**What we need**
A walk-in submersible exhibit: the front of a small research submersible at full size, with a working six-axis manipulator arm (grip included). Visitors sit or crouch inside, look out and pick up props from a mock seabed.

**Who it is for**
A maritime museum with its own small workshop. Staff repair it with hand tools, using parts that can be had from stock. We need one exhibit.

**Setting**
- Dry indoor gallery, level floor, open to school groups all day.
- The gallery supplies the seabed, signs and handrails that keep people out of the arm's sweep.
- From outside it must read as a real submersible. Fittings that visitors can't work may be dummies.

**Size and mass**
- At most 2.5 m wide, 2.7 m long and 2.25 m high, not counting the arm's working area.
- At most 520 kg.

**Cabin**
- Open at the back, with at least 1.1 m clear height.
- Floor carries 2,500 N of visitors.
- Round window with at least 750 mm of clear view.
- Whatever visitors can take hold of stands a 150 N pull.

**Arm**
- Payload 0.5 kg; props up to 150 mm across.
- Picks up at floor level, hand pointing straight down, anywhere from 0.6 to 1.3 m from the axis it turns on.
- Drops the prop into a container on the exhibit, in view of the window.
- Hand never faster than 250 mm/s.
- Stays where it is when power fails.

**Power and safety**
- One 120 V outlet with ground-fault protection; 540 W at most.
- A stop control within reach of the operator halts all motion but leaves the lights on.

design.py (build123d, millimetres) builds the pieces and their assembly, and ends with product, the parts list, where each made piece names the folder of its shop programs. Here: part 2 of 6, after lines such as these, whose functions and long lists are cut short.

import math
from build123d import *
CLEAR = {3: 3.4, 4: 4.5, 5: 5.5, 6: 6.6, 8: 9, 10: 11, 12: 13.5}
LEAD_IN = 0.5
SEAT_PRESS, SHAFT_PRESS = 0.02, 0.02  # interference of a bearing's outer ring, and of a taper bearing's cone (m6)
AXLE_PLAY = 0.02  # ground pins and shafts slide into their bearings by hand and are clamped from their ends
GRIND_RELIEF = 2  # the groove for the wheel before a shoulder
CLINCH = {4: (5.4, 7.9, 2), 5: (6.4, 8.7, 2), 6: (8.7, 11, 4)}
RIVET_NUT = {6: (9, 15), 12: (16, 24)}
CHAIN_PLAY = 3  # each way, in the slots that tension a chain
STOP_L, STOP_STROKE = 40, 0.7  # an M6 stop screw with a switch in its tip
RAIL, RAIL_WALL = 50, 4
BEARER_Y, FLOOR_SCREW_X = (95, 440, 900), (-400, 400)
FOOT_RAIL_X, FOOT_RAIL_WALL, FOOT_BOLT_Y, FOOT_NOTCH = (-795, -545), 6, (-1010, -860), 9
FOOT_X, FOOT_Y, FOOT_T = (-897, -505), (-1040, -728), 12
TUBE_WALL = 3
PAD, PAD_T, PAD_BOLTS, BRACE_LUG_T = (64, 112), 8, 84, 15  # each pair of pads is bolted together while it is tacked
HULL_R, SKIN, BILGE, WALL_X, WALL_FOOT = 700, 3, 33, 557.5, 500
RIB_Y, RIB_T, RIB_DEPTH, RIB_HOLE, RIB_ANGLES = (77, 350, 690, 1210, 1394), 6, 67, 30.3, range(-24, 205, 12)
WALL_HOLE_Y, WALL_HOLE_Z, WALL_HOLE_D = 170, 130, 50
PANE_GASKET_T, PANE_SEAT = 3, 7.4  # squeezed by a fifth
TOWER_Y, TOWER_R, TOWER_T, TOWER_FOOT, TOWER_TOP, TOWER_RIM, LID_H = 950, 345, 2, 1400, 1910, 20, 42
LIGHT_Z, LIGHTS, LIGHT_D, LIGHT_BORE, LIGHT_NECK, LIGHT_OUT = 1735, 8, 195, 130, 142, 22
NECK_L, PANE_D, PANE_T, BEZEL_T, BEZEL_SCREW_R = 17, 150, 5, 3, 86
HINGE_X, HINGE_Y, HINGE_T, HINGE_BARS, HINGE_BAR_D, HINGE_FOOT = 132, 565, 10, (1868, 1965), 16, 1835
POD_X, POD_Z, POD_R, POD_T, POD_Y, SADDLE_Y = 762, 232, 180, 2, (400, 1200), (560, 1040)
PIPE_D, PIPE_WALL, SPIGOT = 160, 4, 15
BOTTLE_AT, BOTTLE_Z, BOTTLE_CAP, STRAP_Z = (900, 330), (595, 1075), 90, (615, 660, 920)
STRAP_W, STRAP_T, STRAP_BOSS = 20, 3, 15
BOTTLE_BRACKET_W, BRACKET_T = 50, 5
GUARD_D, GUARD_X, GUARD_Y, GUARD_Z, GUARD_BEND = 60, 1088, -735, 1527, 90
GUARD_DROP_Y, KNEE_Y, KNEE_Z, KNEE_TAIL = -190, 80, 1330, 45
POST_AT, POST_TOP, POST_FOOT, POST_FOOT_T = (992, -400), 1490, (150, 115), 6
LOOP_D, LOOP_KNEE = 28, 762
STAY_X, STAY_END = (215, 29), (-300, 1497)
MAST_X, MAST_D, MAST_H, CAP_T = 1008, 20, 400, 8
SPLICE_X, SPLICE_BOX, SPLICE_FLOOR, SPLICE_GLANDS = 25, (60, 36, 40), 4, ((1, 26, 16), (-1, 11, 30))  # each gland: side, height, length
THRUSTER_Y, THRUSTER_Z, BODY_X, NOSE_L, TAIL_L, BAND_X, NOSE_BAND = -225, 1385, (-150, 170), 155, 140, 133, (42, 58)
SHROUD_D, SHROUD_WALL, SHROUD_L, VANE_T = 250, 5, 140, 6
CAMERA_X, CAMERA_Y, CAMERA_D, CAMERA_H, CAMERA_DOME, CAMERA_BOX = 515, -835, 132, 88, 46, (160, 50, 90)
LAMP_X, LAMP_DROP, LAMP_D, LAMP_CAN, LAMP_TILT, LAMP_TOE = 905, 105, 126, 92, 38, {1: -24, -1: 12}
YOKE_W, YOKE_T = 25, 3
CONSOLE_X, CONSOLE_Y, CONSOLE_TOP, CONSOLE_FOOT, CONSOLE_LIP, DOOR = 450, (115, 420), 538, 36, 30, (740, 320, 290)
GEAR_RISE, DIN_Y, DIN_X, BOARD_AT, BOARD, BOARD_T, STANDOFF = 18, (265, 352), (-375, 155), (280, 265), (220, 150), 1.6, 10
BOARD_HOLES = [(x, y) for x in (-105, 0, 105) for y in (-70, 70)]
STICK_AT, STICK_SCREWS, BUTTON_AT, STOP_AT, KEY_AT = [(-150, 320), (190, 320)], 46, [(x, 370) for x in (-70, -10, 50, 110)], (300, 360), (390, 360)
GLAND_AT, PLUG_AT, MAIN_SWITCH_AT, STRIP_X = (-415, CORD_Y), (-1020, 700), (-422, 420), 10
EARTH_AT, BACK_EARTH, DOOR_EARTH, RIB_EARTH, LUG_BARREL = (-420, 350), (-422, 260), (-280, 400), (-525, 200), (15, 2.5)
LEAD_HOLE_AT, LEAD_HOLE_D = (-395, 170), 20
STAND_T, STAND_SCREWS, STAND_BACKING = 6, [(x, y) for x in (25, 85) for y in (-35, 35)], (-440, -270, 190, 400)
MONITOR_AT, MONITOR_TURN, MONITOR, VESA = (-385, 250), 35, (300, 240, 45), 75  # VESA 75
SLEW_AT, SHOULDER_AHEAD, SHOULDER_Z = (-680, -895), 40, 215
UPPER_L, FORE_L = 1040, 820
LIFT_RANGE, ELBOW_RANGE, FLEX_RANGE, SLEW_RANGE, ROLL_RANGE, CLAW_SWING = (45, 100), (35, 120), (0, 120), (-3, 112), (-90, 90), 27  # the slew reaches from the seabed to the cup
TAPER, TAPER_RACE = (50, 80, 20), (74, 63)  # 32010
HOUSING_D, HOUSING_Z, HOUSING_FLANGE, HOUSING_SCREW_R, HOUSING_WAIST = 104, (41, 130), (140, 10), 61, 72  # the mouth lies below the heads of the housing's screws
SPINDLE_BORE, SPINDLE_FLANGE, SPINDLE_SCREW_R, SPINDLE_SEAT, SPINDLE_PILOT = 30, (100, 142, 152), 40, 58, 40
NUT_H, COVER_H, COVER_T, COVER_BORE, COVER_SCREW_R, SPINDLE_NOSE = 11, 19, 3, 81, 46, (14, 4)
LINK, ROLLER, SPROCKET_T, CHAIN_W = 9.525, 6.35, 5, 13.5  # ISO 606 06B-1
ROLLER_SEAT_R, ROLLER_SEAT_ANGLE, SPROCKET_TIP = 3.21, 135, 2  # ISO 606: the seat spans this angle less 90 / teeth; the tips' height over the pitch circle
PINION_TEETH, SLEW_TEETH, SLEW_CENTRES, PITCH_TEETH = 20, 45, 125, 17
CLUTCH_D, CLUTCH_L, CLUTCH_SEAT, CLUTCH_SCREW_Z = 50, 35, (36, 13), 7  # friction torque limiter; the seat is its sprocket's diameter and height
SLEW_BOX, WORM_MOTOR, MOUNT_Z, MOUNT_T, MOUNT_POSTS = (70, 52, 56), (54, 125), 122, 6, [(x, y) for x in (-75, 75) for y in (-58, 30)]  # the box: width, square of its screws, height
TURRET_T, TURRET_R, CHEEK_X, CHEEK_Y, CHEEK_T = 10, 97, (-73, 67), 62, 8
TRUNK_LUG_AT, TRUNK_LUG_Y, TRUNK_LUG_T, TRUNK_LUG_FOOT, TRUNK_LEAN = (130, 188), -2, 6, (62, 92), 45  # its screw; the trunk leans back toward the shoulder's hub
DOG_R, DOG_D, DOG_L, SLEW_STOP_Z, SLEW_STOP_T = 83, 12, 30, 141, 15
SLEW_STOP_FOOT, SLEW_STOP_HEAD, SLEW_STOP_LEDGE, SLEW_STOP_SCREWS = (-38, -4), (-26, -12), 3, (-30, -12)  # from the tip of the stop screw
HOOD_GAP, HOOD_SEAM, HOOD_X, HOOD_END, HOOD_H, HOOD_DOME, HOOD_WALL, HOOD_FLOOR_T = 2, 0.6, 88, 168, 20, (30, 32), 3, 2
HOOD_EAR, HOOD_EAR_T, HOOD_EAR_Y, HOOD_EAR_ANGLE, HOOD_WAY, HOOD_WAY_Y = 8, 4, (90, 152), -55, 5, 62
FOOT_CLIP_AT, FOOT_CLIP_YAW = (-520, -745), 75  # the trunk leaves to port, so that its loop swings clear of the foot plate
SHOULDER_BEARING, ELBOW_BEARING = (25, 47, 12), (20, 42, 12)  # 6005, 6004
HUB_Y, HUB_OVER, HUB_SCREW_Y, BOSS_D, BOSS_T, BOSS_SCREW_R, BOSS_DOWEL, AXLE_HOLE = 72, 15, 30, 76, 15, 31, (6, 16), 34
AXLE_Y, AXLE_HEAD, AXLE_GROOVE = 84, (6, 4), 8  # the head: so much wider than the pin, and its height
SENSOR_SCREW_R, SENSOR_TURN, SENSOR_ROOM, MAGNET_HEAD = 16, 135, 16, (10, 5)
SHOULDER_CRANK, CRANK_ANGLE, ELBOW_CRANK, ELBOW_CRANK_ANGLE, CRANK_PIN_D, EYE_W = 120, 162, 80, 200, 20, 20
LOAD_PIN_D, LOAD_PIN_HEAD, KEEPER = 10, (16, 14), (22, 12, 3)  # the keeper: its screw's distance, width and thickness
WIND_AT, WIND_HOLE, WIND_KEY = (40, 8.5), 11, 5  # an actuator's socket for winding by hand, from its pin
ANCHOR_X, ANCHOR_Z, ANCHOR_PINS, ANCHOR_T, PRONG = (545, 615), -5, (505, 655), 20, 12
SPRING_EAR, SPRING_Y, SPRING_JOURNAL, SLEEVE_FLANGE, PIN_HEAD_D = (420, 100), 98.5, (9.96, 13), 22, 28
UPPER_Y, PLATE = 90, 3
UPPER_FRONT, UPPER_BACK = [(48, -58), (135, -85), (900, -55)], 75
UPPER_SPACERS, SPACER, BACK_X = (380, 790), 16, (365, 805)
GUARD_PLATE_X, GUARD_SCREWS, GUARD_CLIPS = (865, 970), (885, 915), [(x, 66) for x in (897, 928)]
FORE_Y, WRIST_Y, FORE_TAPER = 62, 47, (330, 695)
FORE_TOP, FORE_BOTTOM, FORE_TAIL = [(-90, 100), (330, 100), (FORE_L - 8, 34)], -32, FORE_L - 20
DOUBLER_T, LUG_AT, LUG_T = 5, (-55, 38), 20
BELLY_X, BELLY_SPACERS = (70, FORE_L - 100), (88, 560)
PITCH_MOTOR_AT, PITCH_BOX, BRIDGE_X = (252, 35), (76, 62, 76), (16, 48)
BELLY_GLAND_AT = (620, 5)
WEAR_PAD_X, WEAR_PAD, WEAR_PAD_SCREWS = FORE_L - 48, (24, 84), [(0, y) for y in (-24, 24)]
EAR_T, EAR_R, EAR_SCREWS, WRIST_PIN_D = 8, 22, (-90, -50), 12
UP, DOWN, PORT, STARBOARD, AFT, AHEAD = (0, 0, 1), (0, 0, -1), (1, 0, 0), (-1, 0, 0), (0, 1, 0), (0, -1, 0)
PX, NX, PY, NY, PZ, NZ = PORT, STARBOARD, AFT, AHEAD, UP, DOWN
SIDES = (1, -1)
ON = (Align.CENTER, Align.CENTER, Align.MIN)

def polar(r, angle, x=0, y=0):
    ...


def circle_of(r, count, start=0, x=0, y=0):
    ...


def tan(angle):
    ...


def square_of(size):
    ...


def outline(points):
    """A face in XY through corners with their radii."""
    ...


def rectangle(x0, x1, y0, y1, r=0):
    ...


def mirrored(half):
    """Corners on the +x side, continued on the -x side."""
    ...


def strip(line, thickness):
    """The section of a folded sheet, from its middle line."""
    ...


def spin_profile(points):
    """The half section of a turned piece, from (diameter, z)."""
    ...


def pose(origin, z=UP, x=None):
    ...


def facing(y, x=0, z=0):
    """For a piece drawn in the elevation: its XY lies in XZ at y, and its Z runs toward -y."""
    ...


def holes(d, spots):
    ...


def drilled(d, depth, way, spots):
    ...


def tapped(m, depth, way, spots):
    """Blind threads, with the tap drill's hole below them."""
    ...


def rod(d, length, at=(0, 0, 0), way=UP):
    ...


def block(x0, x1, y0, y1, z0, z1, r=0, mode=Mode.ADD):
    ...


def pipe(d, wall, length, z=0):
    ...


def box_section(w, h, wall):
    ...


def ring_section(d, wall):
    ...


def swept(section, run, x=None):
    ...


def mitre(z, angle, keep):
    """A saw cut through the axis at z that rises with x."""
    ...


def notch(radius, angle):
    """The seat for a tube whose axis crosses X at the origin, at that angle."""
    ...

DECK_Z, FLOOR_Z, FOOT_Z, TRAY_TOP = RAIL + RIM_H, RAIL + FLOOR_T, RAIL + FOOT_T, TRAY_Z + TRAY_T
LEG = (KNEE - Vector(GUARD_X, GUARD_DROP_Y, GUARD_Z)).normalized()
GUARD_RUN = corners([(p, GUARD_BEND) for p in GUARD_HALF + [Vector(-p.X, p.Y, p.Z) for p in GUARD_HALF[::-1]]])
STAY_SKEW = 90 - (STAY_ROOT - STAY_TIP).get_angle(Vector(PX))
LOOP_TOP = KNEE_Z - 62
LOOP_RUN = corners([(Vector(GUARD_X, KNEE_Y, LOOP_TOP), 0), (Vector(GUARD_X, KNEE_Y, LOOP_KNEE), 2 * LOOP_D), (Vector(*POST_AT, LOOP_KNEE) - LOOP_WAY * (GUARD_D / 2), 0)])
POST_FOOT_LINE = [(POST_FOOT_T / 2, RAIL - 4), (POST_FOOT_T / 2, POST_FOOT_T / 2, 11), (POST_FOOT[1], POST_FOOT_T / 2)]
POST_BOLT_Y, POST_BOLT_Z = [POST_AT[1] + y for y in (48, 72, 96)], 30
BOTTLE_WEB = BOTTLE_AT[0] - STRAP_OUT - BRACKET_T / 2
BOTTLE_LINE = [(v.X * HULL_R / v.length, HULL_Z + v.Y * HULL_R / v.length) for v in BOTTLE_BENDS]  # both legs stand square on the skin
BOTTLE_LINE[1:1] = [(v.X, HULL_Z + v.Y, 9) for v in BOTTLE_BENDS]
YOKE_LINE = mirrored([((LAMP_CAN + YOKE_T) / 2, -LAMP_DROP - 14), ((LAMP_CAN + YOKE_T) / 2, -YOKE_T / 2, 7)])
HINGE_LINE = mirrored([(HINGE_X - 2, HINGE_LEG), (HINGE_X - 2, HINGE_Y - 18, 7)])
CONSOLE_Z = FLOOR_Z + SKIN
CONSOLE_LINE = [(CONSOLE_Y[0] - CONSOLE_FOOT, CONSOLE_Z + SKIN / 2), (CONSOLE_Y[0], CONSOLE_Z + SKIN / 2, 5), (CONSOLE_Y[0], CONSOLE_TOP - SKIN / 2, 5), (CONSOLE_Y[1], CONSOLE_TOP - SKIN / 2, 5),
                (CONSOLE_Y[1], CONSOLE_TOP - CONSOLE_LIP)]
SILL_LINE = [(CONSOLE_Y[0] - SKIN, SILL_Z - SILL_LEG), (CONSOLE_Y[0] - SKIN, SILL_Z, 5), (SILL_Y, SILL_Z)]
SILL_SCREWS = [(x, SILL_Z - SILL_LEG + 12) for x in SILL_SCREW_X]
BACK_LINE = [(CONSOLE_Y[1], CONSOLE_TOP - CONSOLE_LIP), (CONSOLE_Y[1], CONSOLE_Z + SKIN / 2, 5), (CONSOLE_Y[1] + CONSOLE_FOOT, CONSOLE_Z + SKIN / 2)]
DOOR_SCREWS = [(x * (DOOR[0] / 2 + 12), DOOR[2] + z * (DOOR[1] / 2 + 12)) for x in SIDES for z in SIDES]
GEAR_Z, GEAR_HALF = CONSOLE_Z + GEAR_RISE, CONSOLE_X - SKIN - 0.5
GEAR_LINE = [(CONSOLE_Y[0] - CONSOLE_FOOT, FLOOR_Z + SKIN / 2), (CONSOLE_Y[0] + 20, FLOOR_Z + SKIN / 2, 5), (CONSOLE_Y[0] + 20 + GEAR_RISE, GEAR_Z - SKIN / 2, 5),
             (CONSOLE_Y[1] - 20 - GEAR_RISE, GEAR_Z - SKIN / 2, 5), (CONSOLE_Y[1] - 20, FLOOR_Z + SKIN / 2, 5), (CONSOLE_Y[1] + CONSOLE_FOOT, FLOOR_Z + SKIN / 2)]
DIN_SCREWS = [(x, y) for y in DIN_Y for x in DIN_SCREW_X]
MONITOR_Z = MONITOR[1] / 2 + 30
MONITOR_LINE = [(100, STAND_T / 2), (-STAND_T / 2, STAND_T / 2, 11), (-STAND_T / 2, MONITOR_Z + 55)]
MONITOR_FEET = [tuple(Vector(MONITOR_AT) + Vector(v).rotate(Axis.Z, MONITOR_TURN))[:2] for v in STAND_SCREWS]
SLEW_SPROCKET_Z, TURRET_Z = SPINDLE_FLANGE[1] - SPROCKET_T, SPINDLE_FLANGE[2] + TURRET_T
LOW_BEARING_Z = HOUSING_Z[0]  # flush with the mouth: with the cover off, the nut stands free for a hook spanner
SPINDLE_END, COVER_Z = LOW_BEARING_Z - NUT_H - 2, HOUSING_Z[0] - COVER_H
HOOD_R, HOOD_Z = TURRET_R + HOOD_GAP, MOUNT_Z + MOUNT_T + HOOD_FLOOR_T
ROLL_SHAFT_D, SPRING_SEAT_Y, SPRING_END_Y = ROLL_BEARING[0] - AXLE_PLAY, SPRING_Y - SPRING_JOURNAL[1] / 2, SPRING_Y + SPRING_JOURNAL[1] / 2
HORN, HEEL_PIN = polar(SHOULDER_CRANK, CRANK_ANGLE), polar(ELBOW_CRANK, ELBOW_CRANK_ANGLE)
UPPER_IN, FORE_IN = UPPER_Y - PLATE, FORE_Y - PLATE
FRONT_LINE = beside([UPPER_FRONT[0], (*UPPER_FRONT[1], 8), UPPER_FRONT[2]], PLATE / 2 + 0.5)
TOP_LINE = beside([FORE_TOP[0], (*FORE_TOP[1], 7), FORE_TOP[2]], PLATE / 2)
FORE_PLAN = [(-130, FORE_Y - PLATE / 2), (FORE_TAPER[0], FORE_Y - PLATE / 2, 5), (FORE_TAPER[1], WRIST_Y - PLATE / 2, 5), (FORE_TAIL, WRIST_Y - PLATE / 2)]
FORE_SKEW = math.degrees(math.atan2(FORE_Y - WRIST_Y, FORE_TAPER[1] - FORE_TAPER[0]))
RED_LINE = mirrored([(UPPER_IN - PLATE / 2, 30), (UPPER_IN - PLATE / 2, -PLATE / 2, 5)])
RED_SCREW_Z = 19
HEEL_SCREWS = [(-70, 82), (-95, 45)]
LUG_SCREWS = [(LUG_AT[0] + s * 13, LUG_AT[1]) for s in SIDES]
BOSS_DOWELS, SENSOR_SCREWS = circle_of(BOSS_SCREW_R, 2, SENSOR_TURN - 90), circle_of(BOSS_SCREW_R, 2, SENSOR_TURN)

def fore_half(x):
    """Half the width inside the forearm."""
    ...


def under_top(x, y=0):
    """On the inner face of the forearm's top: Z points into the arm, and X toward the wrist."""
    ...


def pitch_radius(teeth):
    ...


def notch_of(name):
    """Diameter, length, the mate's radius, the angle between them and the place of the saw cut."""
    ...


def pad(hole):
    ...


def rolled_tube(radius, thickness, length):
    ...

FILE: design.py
def make_lid_rim():
    return rolled_tube(TOWER_R + 5, TOWER_T, LID_H)


def make_lid():
    with BuildPart() as p:
        rod(2 * (TOWER_R + 4), SKIN)
    return p.part


def make_hinge_bracket():
    with BuildPart() as p:
        extrude(strip(HINGE_LINE, 4), TOWER_TOP - TOWER_RIM - 4 - HINGE_FOOT)
        block(-HINGE_X - 1, HINGE_X + 1, 0, HINGE_Y - 9, HINGE_BARS[0] - HINGE_FOOT - 8, 100, mode=Mode.SUBTRACT)
        drilled(HINGE_BAR_D + 0.3, 2 * HINGE_X, PX, [(-HINGE_X, HINGE_Y + 12, HINGE_BARS[0] - HINGE_FOOT)])
    return p.part


def make_hinge_strap():
    lid = TOWER_TOP + LID_H + SKIN
    with BuildPart() as p:
        extrude(outline([(HINGE_Y - 8, HINGE_BARS[0] - 22, 14), (HINGE_Y + 34, HINGE_BARS[0] - 22, 14), (HINGE_Y + 34, lid, 4), (HINGE_Y + 200, lid), (HINGE_Y + 200, lid + 22, 10),
                         (HINGE_Y + 70, lid + 55, 30), (HINGE_Y - 8, lid + 55, 25)]), HINGE_T)
        holes(HINGE_BAR_D + 0.3, [(HINGE_Y + 12, z) for z in HINGE_BARS])
    return p.part


def make_hinge_bar():
    with BuildPart() as p:
        pipe(HINGE_BAR_D, 4, 2 * (HINGE_X + HINGE_T + 4))
    return p.part


def make_port_collar():
    with BuildPart() as p:
        revolve(spin_profile([(LIGHT_BORE, -NECK_L), (LIGHT_NECK - 1, -NECK_L), (LIGHT_NECK, LEAD_IN - NECK_L), (LIGHT_NECK, 0), (LIGHT_D, 0), (LIGHT_D, LIGHT_OUT),
                              (PANE_D + 1, LIGHT_OUT), (PANE_D + 1, LIGHT_OUT - PANE_SEAT), (LIGHT_BORE, LIGHT_OUT - PANE_SEAT)]), Axis.Z)
        tapped(5, 11, DOWN, [(x, y, LIGHT_OUT) for x, y in circle_of(BEZEL_SCREW_R, 6)])
    return p.part


def make_pane():
    with BuildPart() as p:
        rod(PANE_D, PANE_T)
    return p.part


def make_pane_gasket():
    with BuildPart() as p:
        pipe(PANE_D, (PANE_D - LIGHT_BORE) / 2 - 1, PANE_GASKET_T)
    return p.part


def make_bezel():
    with BuildPart() as p:
        pipe(LIGHT_D, (LIGHT_D - LIGHT_BORE) / 2, BEZEL_T)
        holes(CLEAR[5], circle_of(BEZEL_SCREW_R, 6))
    return p.part


# ---- Pods, gas bottles and thruster

def make_pod():
    return rolled_tube(POD_R, POD_T, POD_Y[1] - POD_Y[0])


def make_pod_end():
    with BuildPart() as p:
        Sphere(POD_R)
        Sphere(POD_R - POD_T, mode=Mode.SUBTRACT)
        split(bisect_by=Plane.XY)
    return p.part


def make_saddle():
    with BuildPart() as p:
        block(WALL_X + SKIN / 2, POD_X - 70, RAIL + 12, POD_Z - 10, 0, RIB_T)
        holes(2 * POD_R, [(POD_X, POD_Z)])
    return p.part


def make_bottle_bracket():
    with BuildPart() as p:
        extrude(strip(BOTTLE_LINE, BRACKET_T), BOTTLE_BRACKET_W)
        drilled(CLEAR[8], BRACKET_T, PX, [(BOTTLE_WEB - BRACKET_T / 2, z, BOTTLE_BRACKET_W / 2) for z in STRAP_Z])
    return p.part


def make_bottle():
    with BuildPart() as p:
        pipe(PIPE_D, PIPE_WALL, BOTTLE_Z[1] - BOTTLE_Z[0])
    return p.part


def nose_radius(z, length):
    return PIPE_D / 2 * (1 - (z / length) ** 2) ** 0.5


def pipe_end(length):
    """A hollow, domed plug for the pipe."""
    r, bore = PIPE_D / 2, PIPE_D / 2 - PIPE_WALL - 0.2
    arc = lambda a, b: Edge.make_spline([(a * math.cos(t), 0, b * math.sin(t)) for t in (k * math.pi / 16 for k in range(9))], [UP, NX])
    with BuildPart() as p:
        lines = [Edge.make_line(a, b) for a, b in zip(*(lambda row: (row, row[1:]))([(r, 0, 0), (bore, 0, 0), (bore, 0, -SPIGOT), (bore - 4, 0, -SPIGOT), (bore - 4, 0, 0)]))]
        revolve(Face(Wire([arc(r, length), arc(bore - 4, length - 4), Edge.make_line((0, 0, length - 4), (0, 0, length)), *lines])), Axis.Z)
    return p.part


def make_bottle_end():
    return pipe_end(BOTTLE_CAP)


def make_thruster_body():
    with BuildPart() as p:
        pipe(PIPE_D, PIPE_WALL, BODY_X[1] - BODY_X[0])
    return p.part


def make_thruster_nose():
    return pipe_end(NOSE_L)


def make_nose_band():
    with BuildPart() as p:
        rows = [(2 * nose_radius(z, NOSE_L) + 0.5, z) for z in NOSE_BAND]
        revolve(spin_profile([*rows, *((d + 2 * STRAP_T, z) for d, z in rows[::-1])]), Axis.Z)
    return p.part


def make_thruster_tail():
    bore, hub = PIPE_D - 2 * PIPE_WALL - 0.4, 84
    with BuildPart() as p:
        revolve(spin_profile([(bore - 8, -SPIGOT), (bore, -SPIGOT), (bore, 0), (PIPE_D, 0), (PIPE_D, 45, 200), (hub, TAIL_L, 30), (hub, TAIL_L + 70, 30), (30, TAIL_L + 110), (0, TAIL_L + 110),
                              (0, TAIL_L + 100), (hub - 10, TAIL_L + 62), (hub - 10, TAIL_L), (bore - 8, 45)]), Axis.Z)
        with PolarLocations(0, 4, 45):  # vanes that carry the shroud
            add(Solid.extrude(Plane.XZ.offset(-VANE_T / 2) * outline([(hub / 2 - 2, TAIL_L + 5), (SHROUD_D / 2 - SHROUD_WALL - 0.15, TAIL_L + 20), (SHROUD_D / 2 - SHROUD_WALL - 0.15, TAIL_L + 65),
                                                                      (hub / 2 - 2, TAIL_L + 55)]), (0, -VANE_T, 0)))
    return p.part


def make_shroud():
    with BuildPart() as p:
        pipe(SHROUD_D, SHROUD_WALL, SHROUD_L)
    return p.part


def make_thruster_bar():
    with BuildPart() as p:
        extrude(outline(mirrored([(BAND_X + 20, 20, 6), (BAND_X + 20, -20, 6), (50, -20, 10), (50, STAY_END[0] - THRUSTER_Y + PAD_T - 0.45)])), RIB_T)
        holes(CLEAR[8], [(s * BAND_X, 0) for s in SIDES])
    return p.part


# ---- Guard

def make_guard_loop():
    with BuildPart() as p:
        swept(ring_section(GUARD_D, TUBE_WALL), GUARD_RUN)
        drilled(RIVET_NUT[6][0], TUBE_WALL + 1, UP, [(s * LAMP_X, GUARD_Y, GUARD_Z - GUARD_D / 2) for s in SIDES])
        drilled(RIVET_NUT[6][0], TUBE_WALL + 1, DOWN, [(SPLICE_X, GUARD_Y, GUARD_Z + GUARD_D / 2)])
    return p.part


def notched_tube(name, skew=0):
    """A tube along +X, notched at the origin for its mate."""
    d, length, radius, angle, reach = notch_of(name)
    with BuildPart() as p:
        extrude(Plane.YZ.offset(-60) * ring_section(d, TUBE_WALL), length + 90)
        lean = Vector(1, 0, tan(90 - angle))
        split(bisect_by=Plane(lean.normalized() * reach, z_dir=lean))
        split(bisect_by=Plane((length, 0, 0), z_dir=(1, 0, tan(skew))), keep=Keep.BOTTOM)
        notch(radius, angle)
    return p.part


def make_upper_brace():
    return notched_tube("Upper brace")


def make_lower_brace():
    return notched_tube("Lower brace")


def make_nose_stay():
    return notched_tube("Nose stay", STAY_SKEW)


def make_nose_plate():
    return pad(0)


def make_tube_cap():
    with BuildPart() as p:
        rod(GUARD_D - 2, CAP_T)
    return p.part


def make_post():
    with BuildPart() as p:
        pipe(GUARD_D, TUBE_WALL, POST_TOP - POST_FOOT_T)
    return p.part


def make_post_foot():
    with BuildPart() as p:
        extrude(strip(POST_FOOT_LINE, POST_FOOT_T), POST_FOOT[0])
        drilled(CLEAR[6], POST_FOOT_T, PX, [(0, POST_BOLT_Z, POST_AT[1] + POST_FOOT[0] - 40 - y) for y in POST_BOLT_Y])
    return p.part


def make_post_link():
    x = POST_AT[0] + GUARD_D / 2
    with BuildPart() as p:
        extrude(outline([(x, POST_TOP - 75), (x + 25, POST_TOP - 75), (GUARD_X + 8, GUARD_Z - 45), (GUARD_X + 8, GUARD_Z + 8), (x, GUARD_Z + 8)]), PAD_T)
        holes(GUARD_D, [(GUARD_X, GUARD_Z)])
    return p.part


def make_side_loop():
    with BuildPart() as p:
        swept(ring_section(LOOP_D, TUBE_WALL), LOOP_RUN)
    return p.part


def make_loop_lug():
    under = lambda y: KNEE_Z + ((y - KNEE_Y) * LEG.Z - GUARD_D / 2) / LEG.Y
    with BuildPart() as p:
        extrude(outline([(KNEE_Y - 30, LOOP_TOP), (KNEE_Y + 16, LOOP_TOP), *((y, under(y)) for y in (KNEE_Y + 16, KNEE_Y - 30))]), PAD_T)
    return p.part


def make_mast():
    with BuildPart() as p:
        rod(MAST_D, MAST_H)
    return p.part


CAMERA_SCREWS = [(s * 22, 0) for s in SIDES]


def make_camera_box():
    with BuildPart() as p:
        extrude(box_section(*CAMERA_BOX[:2], TUBE_WALL), CAMERA_BOX[2])
        spots = [(CAMERA_Y - GUARD_Y + 55, -CAMERA_BOX[1] / 2, CAMERA_BOX[2] / 2 + x) for x, _ in CAMERA_SCREWS]
        drilled(CLEAR[5], TUBE_WALL, PY, spots)
        drilled(12, TUBE_WALL, NY, [(x, -y, z) for x, y, z in spots])
    return p.part


def make_lamp_yoke():
    with BuildPart() as p:
        extrude(strip(YOKE_LINE, YOKE_T), YOKE_W)
        drilled(CLEAR[6], YOKE_T, NY, [(0, 0, YOKE_W / 2)])
        drilled(CLEAR[6], 2 * LAMP_CAN, PX, [(-LAMP_CAN, -LAMP_DROP, YOKE_W / 2)])
    return p.part


# ---- Console, drawn in YZ with Z from its starboard end

def make_console():
    with BuildPart() as p:
        extrude(strip(CONSOLE_LINE, SKIN), 2 * CONSOLE_X)
        top = lambda spots: [(y, CONSOLE_TOP, x + CONSOLE_X) for x, y in spots]
        drilled(44, SKIN, NY, top(STICK_AT))
        drilled(CLINCH[4][0], SKIN, NY, top((x + u, y + v) for x, y in STICK_AT for u, v in square_of(STICK_SCREWS)))
        drilled(22.4, SKIN, NY, top([*BUTTON_AT, STOP_AT, KEY_AT]))  # IEC 60947-5-1, 22 mm
        drilled(CLEAR[6], SKIN, NY, top(MONITOR_FEET))
        drilled(LEAD_HOLE_D, SKIN, NY, top([LEAD_HOLE_AT]))
        drilled(CLEAR[6], SKIN, PY, [(BEARER_Y[0], CONSOLE_Z, x + CONSOLE_X) for x in FLOOR_SCREW_X])
        drilled(CLINCH[5][0], SKIN, PX, [(CONSOLE_Y[0] - SKIN / 2, z, x + CONSOLE_X) for x, z in SILL_SCREWS])
    return p.part


def make_sill():
    """Closes the gap between console and bow plate, under the viewport."""
    with BuildPart() as p:
        extrude(strip(SILL_LINE, SKIN), 2 * CONSOLE_X)
        drilled(CLEAR[5], SKIN, NX, [(CONSOLE_Y[0] - SKIN / 2, z, x + CONSOLE_X) for x, z in SILL_SCREWS])
    return p.part


def make_console_back():
    back = CONSOLE_Y[1] - SKIN / 2
    with BuildPart() as p:
        extrude(strip(BACK_LINE, SKIN), 2 * CONSOLE_X)
        drilled(CLEAR[6], SKIN, PY, [(BEARER_Y[1], CONSOLE_Z, x + CONSOLE_X) for x in FLOOR_SCREW_X])
        extrude(Plane((back, DOOR[2], CONSOLE_X), PZ, PX) * rectangle(-DOOR[0] / 2, DOOR[0] / 2, -DOOR[1] / 2, DOOR[1] / 2, 10), SKIN, mode=Mode.SUBTRACT)
        drilled(CLINCH[5][0], SKIN, PX, [(back, z, x + CONSOLE_X) for x, z in DOOR_SCREWS])
        drilled(CLEAR[5], SKIN, PX, [(back, BACK_EARTH[1], BACK_EARTH[0] + CONSOLE_X)])
        drilled(22.4, SKIN, PX, [(back, MAIN_SWITCH_AT[1], MAIN_SWITCH_AT[0] + CONSOLE_X)])  # IEC 60947-5-1, 22 mm
    return p.part


def make_console_end():
    """The console has no vents: its 1.4 m2 of aluminium shed 50 W at 7 degrees over the room."""
    (y0, y1), top = (CONSOLE_Y[0] + SKIN / 2, CONSOLE_Y[1] - SKIN / 2), CONSOLE_TOP - SKIN
    with BuildPart() as p:
        extrude(outline([(y0, FLOOR_Z), (y1, FLOOR_Z), (y1, top, 4), (y0, top, 4)]), SKIN)
        holes(WALL_HOLE_D, [(WALL_HOLE_Y, WALL_HOLE_Z)])
    return p.part


def make_console_door():
    with BuildPart() as p:
        block(-DOOR[0] / 2 - 24, DOOR[0] / 2 + 24, DOOR[2] - DOOR[1] / 2 - 24, DOOR[2] + DOOR[1] / 2 + 24, 0, TOWER_T, 8)
        holes(CLEAR[5], [*DOOR_SCREWS, (-DOOR_EARTH[0], DOOR_EARTH[1])])
    return p.part


def make_gear_plate():
    half = GEAR_HALF
    with BuildPart() as p:
        extrude(strip(GEAR_LINE, SKIN), 2 * half)
        drilled(CLEAR[6], SKIN, PY, [(y, FLOOR_Z, x + half) for x in FLOOR_SCREW_X for y in BEARER_Y[:2]])
        drilled(CLINCH[5][0], SKIN, NY, [(y, GEAR_Z, x + half) for x, y in DIN_SCREWS])
        drilled(16.2, SKIN, NY, [(GLAND_AT[1], GEAR_Z, GLAND_AT[0] + half)])
        drilled(CLEAR[5], SKIN, NY, [(EARTH_AT[1], GEAR_Z, EARTH_AT[0] + half)])
        drilled(4.2, SKIN, NY, [(BOARD_AT[1] + y, GEAR_Z, BOARD_AT[0] + x + half) for x, y in BOARD_HOLES])
    return p.part

def make_control_board():
    with BuildPart() as p:
        block(-BOARD[0] / 2, BOARD[0] / 2, -BOARD[1] / 2, BOARD[1] / 2, 0, BOARD_T)
        holes(3.2, BOARD_HOLES)
    return p.part


def make_monitor_stand():
    with BuildPart() as p:
        extrude(Pos(0, 0, -50) * strip(MONITOR_LINE, STAND_T), 100)
        drilled(CLEAR[6], STAND_T, PY, [(x, 0, y) for x, y in STAND_SCREWS])
        drilled(CLEAR[4], STAND_T, NX, [(0, MONITOR_Z + v, u) for u, v in square_of(VESA)])
    return p.part


def make_stand_backing():
    with BuildPart() as p:
        block(*STAND_BACKING, 0, STAND_T, 8)
        holes(6, MONITOR_FEET)
    return p.part


# ---- Slew base

FOOT_BOLTS = [(x, y) for x in FOOT_RAIL_X for y in FOOT_BOLT_Y]
SLEW_MOTOR_AT = (SLEW_AT[0], SLEW_AT[1] + SLEW_CENTRES)
MOUNT_SPOTS = [(SLEW_MOTOR_AT[0] + x, SLEW_MOTOR_AT[1] + y) for x, y in MOUNT_POSTS]
# Each stop screw points along X, and its tip touches the turret's dog at the end of the range
SLEW_STOPS = [Pos(*SLEW_AT) * Rot(0, 0, a - 90) * Pos(0, -DOG_R) * Rot(0, 0, turn) * Pos(-DOG_D / 2, 0) for a, turn in zip(SLEW_RANGE, (0, 180))]
STOP_SPOTS = [tuple((p * Pos(x, 0)).position)[:2] for p in SLEW_STOPS for x in SLEW_STOP_SCREWS]
STOP_SEATS = [Pos(*SLEW_AT).inverse() * p for p in SLEW_STOPS]  # about the slew axis


def make_foot_plate():
    with BuildPart() as p:
        block(*FOOT_X, *FOOT_Y, 0, FOOT_T, 6)
        holes(HOUSING_D + 0.4, [SLEW_AT])
        holes(CLEAR[12], FOOT_BOLTS)
        holes(CLEAR[8], circle_of(HOUSING_SCREW_R, 6, 30, *SLEW_AT))
        holes(CLEAR[6], MOUNT_SPOTS + STOP_SPOTS)
        holes(4, [FOOT_CLIP_AT])
    return p.part


def make_slew_housing():
    (low, top), seat, c = HOUSING_Z, TAPER[1] - SEAT_PRESS, LEAD_IN
    with BuildPart() as p:
        revolve(spin_profile([(seat + 2 * c, low), (HOUSING_D - 2 * c, low), (HOUSING_D, low + c), (HOUSING_D, FOOT_Z), (HOUSING_FLANGE[0], FOOT_Z), (HOUSING_FLANGE[0], FOOT_Z + HOUSING_FLANGE[1]),
                              (HOUSING_D, FOOT_Z + HOUSING_FLANGE[1]), (HOUSING_D, top - c), (HOUSING_D - 2 * c, top), (seat + 2 * c, top), (seat, top - c), (seat, top - TAPER[2]),
                              (HOUSING_WAIST, top - TAPER[2]), (HOUSING_WAIST, LOW_BEARING_Z + TAPER[2]), (seat, LOW_BEARING_Z + TAPER[2]), (seat, low + c)]), Axis.Z)
        holes(8, circle_of(HOUSING_SCREW_R, 6, 30))
        tapped(4, 9, UP, [(x, y, low) for x, y in circle_of(COVER_SCREW_R, 4, 45)])
    return p.part


def make_spindle():
    """The upper cone is pressed on. The lower one slides, so that the nut's setting can be felt and backed off."""
    (flange, low, high), slide, press, c, (nose, drop), top = SPINDLE_FLANGE, TAPER[0] - AXLE_PLAY, TAPER[0] + SHAFT_PRESS, LEAD_IN, SPINDLE_NOSE, HOUSING_Z[1]
    with BuildPart() as p:
        revolve(spin_profile([(0, SPINDLE_END - drop), (nose, SPINDLE_END - drop), (nose, SPINDLE_END), (slide - 2, SPINDLE_END), (slide, SPINDLE_END + 1), (slide, top - TAPER[2] - 1),
                              (press, top - TAPER[2]), (press, top - GRIND_RELIEF), (TAPER[0] - 1, top - GRIND_RELIEF), (TAPER[0] - 1, top), (SPINDLE_SEAT - 2 * c, top),
                              (SPINDLE_SEAT, top + c), (SPINDLE_SEAT, low), (flange, low), (flange, high), (SPINDLE_PILOT, high), (SPINDLE_PILOT, high + 6 - c), (SPINDLE_PILOT - 2 * c, high + 6),
                              (SPINDLE_BORE, high + 6), (SPINDLE_BORE, SPINDLE_END + 25), (0, SPINDLE_END + 25)]), Axis.Z)
        tapped(6, 10, UP, [(0, 0, SPINDLE_END - drop)])
        holes(CLEAR[8], circle_of(SPINDLE_SCREW_R, 6))
    return p.part


def make_slew_cover():
    """A cup over the spindle's nut."""
    d, c = HOUSING_D - 1, LEAD_IN
    with BuildPart() as p:
        revolve(spin_profile([(SENSOR_ROOM, 0), (d - 2 * c, 0), (d, c), (d, COVER_H), (COVER_BORE + 2 * c, COVER_H), (COVER_BORE, COVER_H - c), (COVER_BORE, COVER_T), (SENSOR_ROOM, COVER_T)]), Axis.Z)
        holes(CLEAR[4], circle_of(COVER_SCREW_R, 4, 45))
        holes(3, circle_of(SENSOR_SCREW_R, 2))
    return p.part


def sprocket_shape(teeth):
    """Tooth gaps to ISO 606: a seat for the roller between two round flanks."""
    r, half, flank = pitch_radius(teeth), (ROLLER_SEAT_ANGLE - 90 / teeth) / 2, 0.12 * ROLLER * (teeth + 2)
    foot, centre = (Vector(polar(out, 180 - half, r)) for out in (ROLLER_SEAT_R, ROLLER_SEAT_R + flank))
    tip = r + SPROCKET_TIP
    turn = math.degrees(math.atan2(centre.Y, centre.X) - math.acos((tip ** 2 + centre.length ** 2 - flank ** 2) / (2 * tip * centre.length)))
    side = Edge.make_tangent_arc(foot, polar(1, 90 - half), polar(tip, turn))
    gap = [side, Edge.make_line(polar(tip, turn), polar(tip, 360 / teeth - turn)), Edge.make_three_point_arc((foot.X, -foot.Y), (r - ROLLER_SEAT_R, 0), foot), side.mirror(Plane.XZ)]
    return Face(Wire([edge.rotate(Axis.Z, 360 * k / teeth) for k in range(teeth) for edge in gap]))


def make_slew_sprocket():
    with BuildPart() as p:
        extrude(sprocket_shape(SLEW_TEETH), SPROCKET_T)
        holes(SPINDLE_SEAT + 0.3, [(0, 0)])
        holes(CLEAR[8], circle_of(SPINDLE_SCREW_R, 6))
    return p.part


def chain_slot():
    r = CLEAR[6] / 2
    return rectangle(-r - CHAIN_PLAY, r + CHAIN_PLAY, -r, r, r)


def make_motor_mount():
    (x0, y0), (x1, y1) = MOUNT_POSTS[0], MOUNT_POSTS[-1]
    with BuildPart() as p:
        block(x0 - 11, x1 + 11, y0 - 14, y1 + 14, 0, MOUNT_T, 11)
        holes(CLUTCH_D + 4, [(0, 0)])
        holes(HOUSING_D + 26, [(0, -SLEW_CENTRES)])
        holes(CLEAR[6], square_of(SLEW_BOX[1]))
        for x, y in MOUNT_POSTS:
            extrude(Pos(x, y) * Rot(0, 0, 90) * chain_slot(), MOUNT_T, mode=Mode.SUBTRACT)
    return p.part


def make_mount_post():
    with BuildPart() as p:
        rod(16, MOUNT_Z - FOOT_Z)
        tapped(6, 16, UP, [(0, 0, 0)])
        tapped(6, 16, DOWN, [(0, 0, MOUNT_Z - FOOT_Z)])
    return p.part


def make_slew_stop():
    """Its head reaches through the guard's floor, which rests on its ledges."""
    (x0, x1), top, ledge = SLEW_STOP_HEAD, SLEW_STOP_Z + 8, HOOD_Z - HOOD_FLOOR_T
    with BuildPart() as p:
        extrude(outline([*((x, FOOT_Z) for x in SLEW_STOP_FOOT), (SLEW_STOP_FOOT[1], FOOT_Z + 26), (x1 + SLEW_STOP_LEDGE, ledge), (x1, ledge), (x1, top, 2), (x0, top, 2),
                         (x0, ledge), (x0 - SLEW_STOP_LEDGE, ledge), (SLEW_STOP_FOOT[0], FOOT_Z + 26)]), SLEW_STOP_T)
        drilled(6, STOP_L, NX, [(0, SLEW_STOP_Z, SLEW_STOP_T / 2)])
        tapped(6, 16, PY, [(x, FOOT_Z, SLEW_STOP_T / 2) for x in SLEW_STOP_SCREWS])
    return p.part


def hood_ears(side):
    """At the screws of one half of the hood; X points outward."""
    out = HOOD_WALL + HOOD_EAR
    return [Rot(0, 0, 90 + side * (HOOD_EAR_ANGLE - 90)) * Pos(HOOD_R + out, 0), *(Pos(side * (HOOD_X + out), y) * Rot(0, 0, 90 - side * 90) for y in HOOD_EAR_Y)]


def hood_plan(wall, ears=()):
    with BuildSketch() as plan:
        Circle(HOOD_R + wall)
        add(rectangle(-HOOD_X - wall, HOOD_X + wall, 0, HOOD_END + wall, HOOD_EAR + wall))
        for ear in ears:
            add(ear * outline([(-2 * HOOD_EAR, -HOOD_EAR), (HOOD_EAR, -HOOD_EAR, HOOD_EAR - 1), (HOOD_EAR, HOOD_EAR, HOOD_EAR - 1), (-2 * HOOD_EAR, HOOD_EAR)]))
    return plan.sketch


HOOD_EARS = [ear for s in SIDES for ear in hood_ears(s)]


def make_hood_floor():
    """The motor mount slides under it to tension the chain, and shuts the window round the pinion."""
    (x0, x1), half, window = SLEW_STOP_HEAD, SLEW_STOP_T / 2 + 1, SLEW_BOX[1] / 2 + 6 + CHAIN_PLAY
    with BuildPart() as p:
        extrude(hood_plan(HOOD_WALL + HOOD_EAR, HOOD_EARS), HOOD_FLOOR_T)
        holes(HOUSING_D + 12, [(0, 0)])
        block(-window, window, SLEW_CENTRES - window, SLEW_CENTRES + window, 0, HOOD_FLOOR_T, 6, Mode.SUBTRACT)
        for seat in STOP_SEATS:
            extrude(seat * rectangle(x0 - 1, x1 + 1, -half, half, 1), HOOD_FLOOR_T, mode=Mode.SUBTRACT)
        holes(CLEAR[6], [(x, SLEW_CENTRES + y) for x, y in MOUNT_POSTS])
        holes(CLINCH[4][0], [tuple(ear.position) for ear in HOOD_EARS])
    return p.part


def hood(side, way):
    """Half of the guard, with a dome over the clutch, a stiff flange, and a hole along -X of a frame for a stop switch's lead."""
    (r, high), w = HOOD_DOME, HOOD_WALL
    with BuildPart() as p:
        extrude(hood_plan(w), HOOD_H + w)
        block(-r - w, r + w, 0, SLEW_CENTRES + r + w, 0, high + w, r + w)
        fillet(p.faces().filter_by(Plane.XY).sort_by(Axis.Z)[1].outer_wire().edges() + p.edges().group_by(Axis.Z)[-1], w / 2)
        extrude(hood_plan(w + HOOD_EAR, hood_ears(side)), HOOD_EAR_T)
        holes(2 * HOOD_R, [(0, 0)])
        block(-HOOD_X, HOOD_X, 0, HOOD_END, 0, HOOD_H, HOOD_EAR, Mode.SUBTRACT)
        block(-r, r, 0, SLEW_CENTRES + r, 0, high, r, Mode.SUBTRACT)
        holes(CLEAR[4], [tuple(ear.position) for ear in hood_ears(side)])
        with Locations(way * pose((0, 0, SLEW_STOP_Z - HOOD_Z), NX)):
            Cylinder(HOOD_WAY / 2, STOP_L, align=ON, mode=Mode.SUBTRACT)
        split(bisect_by=Plane((side * HOOD_SEAM / 2, 0, 0), z_dir=(side, 0, 0)))
    return p.part


def make_port_hood():
    return hood(1, STOP_SEATS[1] * Pos(-STOP_L, 0))


def make_starboard_hood():
    return hood(-1, Pos(1 - HOOD_X, HOOD_WAY_Y))


def make_turret_plate():
    """Round, so that it shuts the chain's guard at every slew."""
    with BuildPart() as p:
        rod(2 * TURRET_R, TURRET_T)
        holes(SPINDLE_PILOT + 0.3, [(0, 0)])
        holes(8, circle_of(SPINDLE_SCREW_R, 6))
        holes(DOG_D, [(0, -DOG_R)])
    return p.part


def make_trunk_lug():
    (x, z), (x0, x1) = TRUNK_LUG_AT, TRUNK_LUG_FOOT
    with BuildPart() as p:
        extrude(outline([(x0, TURRET_Z), (x1, TURRET_Z), (x1, TURRET_Z + 5, 3), (x - 10, TURRET_Z + 5, 8), (x + 14, z, 9), (x, z + 14, 9), (x0, TURRET_Z + 8, 4)]), TRUNK_LUG_T)
        holes(4, [TRUNK_LUG_AT])
    return p.part


def make_turret_cheek():
    foot = TURRET_Z - SHOULDER_Z
    with BuildPart() as p:
        extrude(outline([*((x - SHOULDER_AHEAD, foot) for x in CHEEK_X), (34, 30, 30), (HORN[0] - 28, HORN[1] + 25, 20)]), CHEEK_T)
        holes(SHOULDER_BEARING[0] + HUB_OVER + 0.3, [(0, 0)])
        holes(CRANK_PIN_D, [HORN])
    return p.part


# ---- Shoulder and elbow

def hub(bearing):
    """The tube that carries a pivot pin; its ends bear on the inner rings."""
    bore, d, end = bearing[0] + 0.03, bearing[0] + HUB_OVER, bearing[0] + 7
    half = [(d, HUB_Y - 2), (d - 2 * LEAD_IN, HUB_Y - 1.5), (end, HUB_Y - 1.5), (end, HUB_Y), (bore, HUB_Y)]
    with BuildPart() as p:
        revolve(spin_profile([*half, *((a, -z) for a, z in half[::-1])]), Axis.Z)
        drilled(6, d / 2, PX, [(-d / 2, 0, s * HUB_SCREW_Y) for s in SIDES])
    return p.part


def make_shoulder_hub():
    return hub(SHOULDER_BEARING)


def make_elbow_hub():
    return hub(ELBOW_BEARING)


def boss(bearing):
    d, width = bearing[1] - SEAT_PRESS, bearing[2]
    with BuildPart() as p:
        revolve(spin_profile([(d + 1, 0), (BOSS_D - 1, 0), (BOSS_D, LEAD_IN), (BOSS_D, BOSS_T), (d - 6, BOSS_T), (d - 6, width), (d, width), (d, LEAD_IN)]), Axis.Z)
        holes(5, circle_of(BOSS_SCREW_R, 4))
        holes(BOSS_DOWEL[0], BOSS_DOWELS)
        holes(4, SENSOR_SCREWS)
    return p.part


def make_shoulder_boss():
    return boss(SHOULDER_BEARING)


def make_elbow_boss():
    return boss(ELBOW_BEARING)


def pin_profile(d, half):
    return spin_profile([(0, -half), (d - 1, -half), (d, LEAD_IN - half), (d, half - LEAD_IN), (d - 1, half), (0, half)])


def pivot_pin(bearing):
    """An axle: its head and a capped screw clamp both inner rings to the hub. The set screws bear in grooves, so that their marks don't score a seat."""
    d, head, end = bearing[0] - AXLE_PLAY, bearing[0] + AXLE_HEAD[0], LEAD_IN - AXLE_Y
    grooves = [(s * HUB_SCREW_Y - AXLE_GROOVE / 2, s * HUB_SCREW_Y + AXLE_GROOVE / 2) for s in (-1, 1)]
    with BuildPart() as p:
        revolve(spin_profile([(0, end + 7.8), (9, end), (d - 1, end), (d, end + LEAD_IN), *(v for a, b in grooves for v in ((d, a), (d - 1, a), (d - 1, b), (d, b))),
                              (d, AXLE_Y - GRIND_RELIEF), (d - 1, AXLE_Y - GRIND_RELIEF), (d - 1, AXLE_Y), (head, AXLE_Y), (head, AXLE_Y + AXLE_HEAD[1]), (0, AXLE_Y + AXLE_HEAD[1])]), Axis.Z)
        tapped(8, 17, UP, [(0, 0, end)])
        tapped(6, 10, DOWN, [(0, 0, AXLE_Y + AXLE_HEAD[1])])
    return p.part


def make_shoulder_pin():
    return pivot_pin(SHOULDER_BEARING)


def make_elbow_pin():
    return pivot_pin(ELBOW_BEARING)


def make_shoulder_cap():
    return washer(8.4, SHOULDER_BEARING[0] + AXLE_HEAD[0], PLATE)


def make_elbow_cap():
    return washer(8.4, ELBOW_BEARING[0] + AXLE_HEAD[0], PLATE)


def make_crank_pin():
    with BuildPart() as p:
        revolve(pin_profile(CRANK_PIN_D, CHEEK_Y), Axis.Z)
        for s in SIDES:
            tapped(8, 17, (0, 0, -s), [(0, 0, s * CHEEK_Y)])
    return p.part


def make_crank_spacer():
    with BuildPart() as p:
        pipe(25, 2, CHEEK_Y - CHEEK_T - EYE_W / 2 - 0.4)
    return p.part


def make_pin_washer():
    with BuildPart() as p:
        pipe(PIN_HEAD_D, (PIN_HEAD_D - 8.4) / 2, PLATE)
    return p.part


def make_spring_pin():
    """The shoulder's crank pin, in one piece with the stand-off and journal of the gas spring: both cheeks carry the spring's pull, which bends it by 13 N/mm2."""
    d, journal, c = CRANK_PIN_D - AXLE_PLAY, SPRING_JOURNAL[0], LEAD_IN
    with BuildPart() as p:
        revolve(spin_profile([(0, 7.8 - CHEEK_Y), (9, -CHEEK_Y), (d - 2 * c, -CHEEK_Y), (d, c - CHEEK_Y), (d, CHEEK_Y - GRIND_RELIEF), (d - 1, CHEEK_Y - GRIND_RELIEF), (d - 1, CHEEK_Y), (PIN_HEAD_D, CHEEK_Y), (PIN_HEAD_D, CHEEK_Y + PLATE),
                              (CRANK_PIN_D, CHEEK_Y + PLATE), (CRANK_PIN_D, SPRING_SEAT_Y), (journal, SPRING_SEAT_Y), (journal, SPRING_END_Y - c), (journal - 2 * c, SPRING_END_Y), (0, SPRING_END_Y)]), Axis.Z)
        tapped(8, 17, UP, [(0, 0, -CHEEK_Y)])
        tapped(6, 12, DOWN, [(0, 0, SPRING_END_Y)])
    return p.part


def make_spring_sleeve():
    """The journal of the gas spring's upper eye; its bolt clamps the flange to the arm's side."""
    return bush(CLEAR[6], SPRING_JOURNAL[0], SLEEVE_FLANGE, SPRING_SEAT_Y - UPPER_Y, SPRING_JOURNAL[1])


ANCHOR_SCREWS = [ANCHOR_X[0] + 12, ANCHOR_X[1] - 12]
KEEPER_X = [x + s * KEEPER[0] for x, s in zip(ANCHOR_PINS, SIDES)]
JUNCTION_SCREWS = [(sum(ANCHOR_X) / 2 + s * 27, 55) for s in SIDES]


def make_anchor():
    gap, out = EYE_W / 2 + 0.5, EYE_W / 2 + 0.5 + PRONG
    (x0, x1), (p0, p1) = ANCHOR_X, ANCHOR_PINS
    half = [(p0 + 16, gap, 2), (p0 - 15, gap), (p0 - 15, out, 2), (x0, out, 10), (x0, UPPER_IN), (x1, UPPER_IN), (x1, out, 10), (p1 + 15, out, 2), (p1 + 15, gap), (p1 - 16, gap, 2)]
    with BuildPart() as p:
        extrude(outline([*half, *((v[0], -v[1], *v[2:]) for v in half[::-1])]), ANCHOR_T)
        drilled(LOAD_PIN_D, 2 * out, NY, [(x, out, ANCHOR_T / 2) for x in ANCHOR_PINS])
        tapped(4, 9, NY, [(x, out, ANCHOR_T / 2) for x in KEEPER_X])
        for s in SIDES:
            tapped(8, 20, (0, -s, 0), [(x, s * UPPER_IN, ANCHOR_T / 2) for x in ANCHOR_SCREWS])
        tapped(4, 9, DOWN, [(x, y, ANCHOR_T) for x, y in JUNCTION_SCREWS])
    return p.part


# ---- Upper arm

SPACER_Z = UPPER_BACK - PLATE - SPACER / 2


def make_upper_side():
    (ex, ez), back = SPRING_EAR, UPPER_BACK
    with BuildPart() as p:
        extrude(outline([(-44, -30, 35), *UPPER_FRONT, (UPPER_L + 44, -42, 38), (UPPER_L + 44, 36, 38), (BACK_X[1] + 40, back, 100), (ex + 40, back, 15), (ex + 14, ez + 15, 14), (ex - 14, ez + 15, 14),
                         (ex - 40, back, 15), (150, back, 100), (-44, 38, 35)]), PLATE)
        for along in (0, UPPER_L):
            holes(AXLE_HOLE, [(along, 0)])
            holes(CLEAR[5], circle_of(BOSS_SCREW_R, 4, 0, along))
            holes(BOSS_DOWEL[0], [(along + x, z) for x, z in BOSS_DOWELS])  # reamed in line through both sides after welding
            holes(CLEAR[4], [(along + x, z) for x, z in SENSOR_SCREWS])
        holes(CLEAR[8], [(x, ANCHOR_Z) for x in ANCHOR_SCREWS])
        holes(CLEAR[6], [SPRING_EAR])
        holes(WIND_HOLE, [(x - s * WIND_AT[0], ANCHOR_Z + WIND_AT[1]) for x, s in zip(ANCHOR_PINS, SIDES)])  # for the key that winds an actuator by hand
        holes(CLEAR[6], [(x, SPACER_Z) for x in UPPER_SPACERS])
        holes(CLEAR[4], [(x, RED_SCREW_Z) for x in GUARD_SCREWS])
    return p.part


def make_upper_front():
    with BuildPart() as p:
        extrude(strip(FRONT_LINE, PLATE), 2 * UPPER_IN)
        way = (Vector(FRONT_LINE[1][:2]) - Vector(FRONT_LINE[0][:2])).normalized()
        drilled(14, 2 * PLATE, (-way.Y, way.X, 0), [Vector(*FRONT_LINE[0][:2], UPPER_IN + 15) + way * 24 + Vector(way.Y, -way.X) * PLATE])
    return p.part


def make_link_spacer():
    with BuildPart() as p:
        block(-SPACER / 2, SPACER / 2, -UPPER_IN, UPPER_IN, -SPACER / 2, SPACER / 2)
        holes(4, [(0, s * 55) for s in SIDES])
        for s in SIDES:
            tapped(6, 16, (0, -s, 0), [(0, s * UPPER_IN, 0)])
    return p.part


def make_upper_cover():
    with BuildPart() as p:
        block(*BACK_X, 0.5 - UPPER_IN, UPPER_IN - 0.5, 0, TOWER_T, 3)
        holes(CLEAR[4], [(x, s * 55) for x in UPPER_SPACERS for s in SIDES])
    return p.part


def make_elbow_guard():
    x0, x1 = GUARD_PLATE_X
    with BuildPart() as p:
        extrude(strip(RED_LINE, PLATE), x1 - x0)
        drilled(CLINCH[4][0], 2 * UPPER_IN, PX, [(-UPPER_IN, RED_SCREW_Z, x - x0) for x in GUARD_SCREWS])
        drilled(CLEAR[4], PLATE, NY, [(y, 0, x - x0) for x, y in GUARD_CLIPS])
    return p.part


# ---- Forearm

HEEL = [(FORE_TOP[0][0], FORE_TOP[0][1]), (-ELBOW_CRANK - 34, 40, 20), (-ELBOW_CRANK - 24, HEEL_PIN[1] - 26, 22), (-52, HEEL_PIN[1] - 26, 20), (-20, FORE_BOTTOM, 20)]
PITCH_SCREWS = [(PITCH_MOTOR_AT[0] + x, PITCH_MOTOR_AT[1] + z) for x, z in square_of(PITCH_BOX[1])]
BRIDGE_SCREWS, BRIDGE_T = PITCH_SCREWS[2:], 2 * FORE_IN - PITCH_BOX[2]


def fore_plan(side):
    return [(x, side * y, *r) for x, y, *r in FORE_PLAN]


def fore_side(side):
    (kx, kz), (ex, ez) = FORE_TOP[1:]
    tail = kz + (ez - kz) * (FORE_TAIL - kx) / (ex - kx)
    cross = lambda spots: [(x, -100, z) for x, z in spots]
    with BuildPart() as p:
        extrude(Plane.XZ * outline([*HEEL, (FORE_TAIL, FORE_BOTTOM), (FORE_TAIL, tail), (kx, kz, 5.5)]), 100, both=True)
        extrude(strip(fore_plan(side), PLATE), 200, both=True, mode=Mode.INTERSECT)
        drilled(ELBOW_BEARING[0] + HUB_OVER + 0.3, 200, PY, cross([(0, 0)]))
        drilled(CRANK_PIN_D + 0.3, 200, PY, cross([HEEL_PIN]))
        drilled(CLINCH[5][0] if side > 0 else CLEAR[5], 200, PY, cross([(FORE_L + x, 0) for x in EAR_SCREWS] + (HEEL_SCREWS if side > 0 else [])))
        for spot in BRIDGE_SCREWS if side > 0 else PITCH_SCREWS:
            extrude(Plane.XZ * Pos(*spot) * chain_slot(), 100, both=True, mode=Mode.SUBTRACT)
    return p.part


def make_fore_port_side():
    return fore_side(1)


def make_fore_starboard_side():
    return fore_side(-1)


def fore_shape(x0, x1, inset):
    """The forearm's plan between two lengths."""
    half = [(x, fore_half(x) + PLATE - inset) for x in (x0, *FORE_TAPER, x1)]
    return outline([*half, *((x, -y) for x, y in half[::-1])])


def make_fore_top():
    with BuildPart() as p:
        extrude(strip(TOP_LINE, PLATE), FORE_Y + 1, both=True)
        extrude(Rot(-90, 0, 0) * fore_shape(-200, FORE_L + 50, 1), 300, both=True, mode=Mode.INTERSECT)
        drilled(CLEAR[6], PLATE, PY, [(x, FORE_TOP[0][1], -y) for x, y in LUG_SCREWS])
        with Locations(*(facing(0).inverse() * under_top(WEAR_PAD_X + x, y) for x, y in WEAR_PAD_SCREWS)):
            Cylinder(CLEAR[4] / 2, 2 * PLATE, mode=Mode.SUBTRACT)
    return p.part


def make_wear_pad():
    """Keeps the chain off the end of the top."""
    with BuildPart() as p:
        block(-WEAR_PAD[0] / 2, WEAR_PAD[0] / 2, -WEAR_PAD[1] / 2, WEAR_PAD[1] / 2, 0, PLATE, 3)
        holes(CLEAR[4], WEAR_PAD_SCREWS)
    return p.part


def make_fore_doubler():
    with BuildPart() as p:
        low = HEEL_PIN[1] - 22
        extrude(outline([(-ELBOW_CRANK - 20, 27, 18), (-ELBOW_CRANK - 20, low, 20), (-54, low, 18), (-22, FORE_BOTTOM + 5, 18), (40, FORE_BOTTOM + 5, 18), (40, 27, 18)]), DOUBLER_T)
        holes(ELBOW_BEARING[0] + HUB_OVER + 0.3, [(0, 0)])
        holes(CRANK_PIN_D, [HEEL_PIN])
    return p.part


def make_pitch_bridge():
    """Reaches round the sprocket from the gearbox to the port side, so that both sides carry the chain's pull."""
    half, clear = PITCH_BOX[0] / 2 + 2, pitch_radius(PINION_TEETH) + 7
    with BuildPart() as p:
        block(*BRIDGE_X, -half, half, 0, BRIDGE_T, 3)
        holes(2 * round(clear), [(0, 0)])
        holes(CLEAR[6], square_of(PITCH_BOX[1])[:2])
    return p.part


def make_heel_plate():
    with BuildPart() as p:
        extrude(outline([(-35, 100, 6), (-92, 100, 6), (-120, 30, 8), (-70, 24, 8)]), RIB_T)
        holes(CLEAR[5], HEEL_SCREWS)
    return p.part


def make_heel_lug():
    with BuildPart() as p:
        extrude(outline([(-22, 0), (22, 0), (20, 50, 19), (-20, 50, 19)]), LUG_T)
        holes(CLEAR[8], [(0, 32)])
        tapped(6, 12, PY, [(x - LUG_AT[0], 0, LUG_T / 2) for x, _ in LUG_SCREWS])
    return p.part


def belly_spacer(x, skew):
    half = fore_half(x)
    with BuildPart() as p:
        extrude(Pos(0, 0, -half - 5) * rectangle(-10, 10, 0, 8), 2 * half + 10)
        mitre(-half, skew, Keep.TOP)
        mitre(half, -skew, Keep.BOTTOM)
        drilled(4, 8, PY, [(0, 0, s * 28) for s in SIDES])
    return p.part


def make_rear_spacer():
    return belly_spacer(BELLY_SPACERS[0], 0)


def make_front_spacer():
    return belly_spacer(BELLY_SPACERS[1], FORE_SKEW)


def make_fore_cover():
    with BuildPart() as p:
        extrude(fore_shape(*BELLY_X, PLATE + 0.5), TOWER_T)
        holes(CLEAR[4], [(x, s * 28) for x in BELLY_SPACERS for s in SIDES])
        holes(16.3, [BELLY_GLAND_AT])
    return p.part
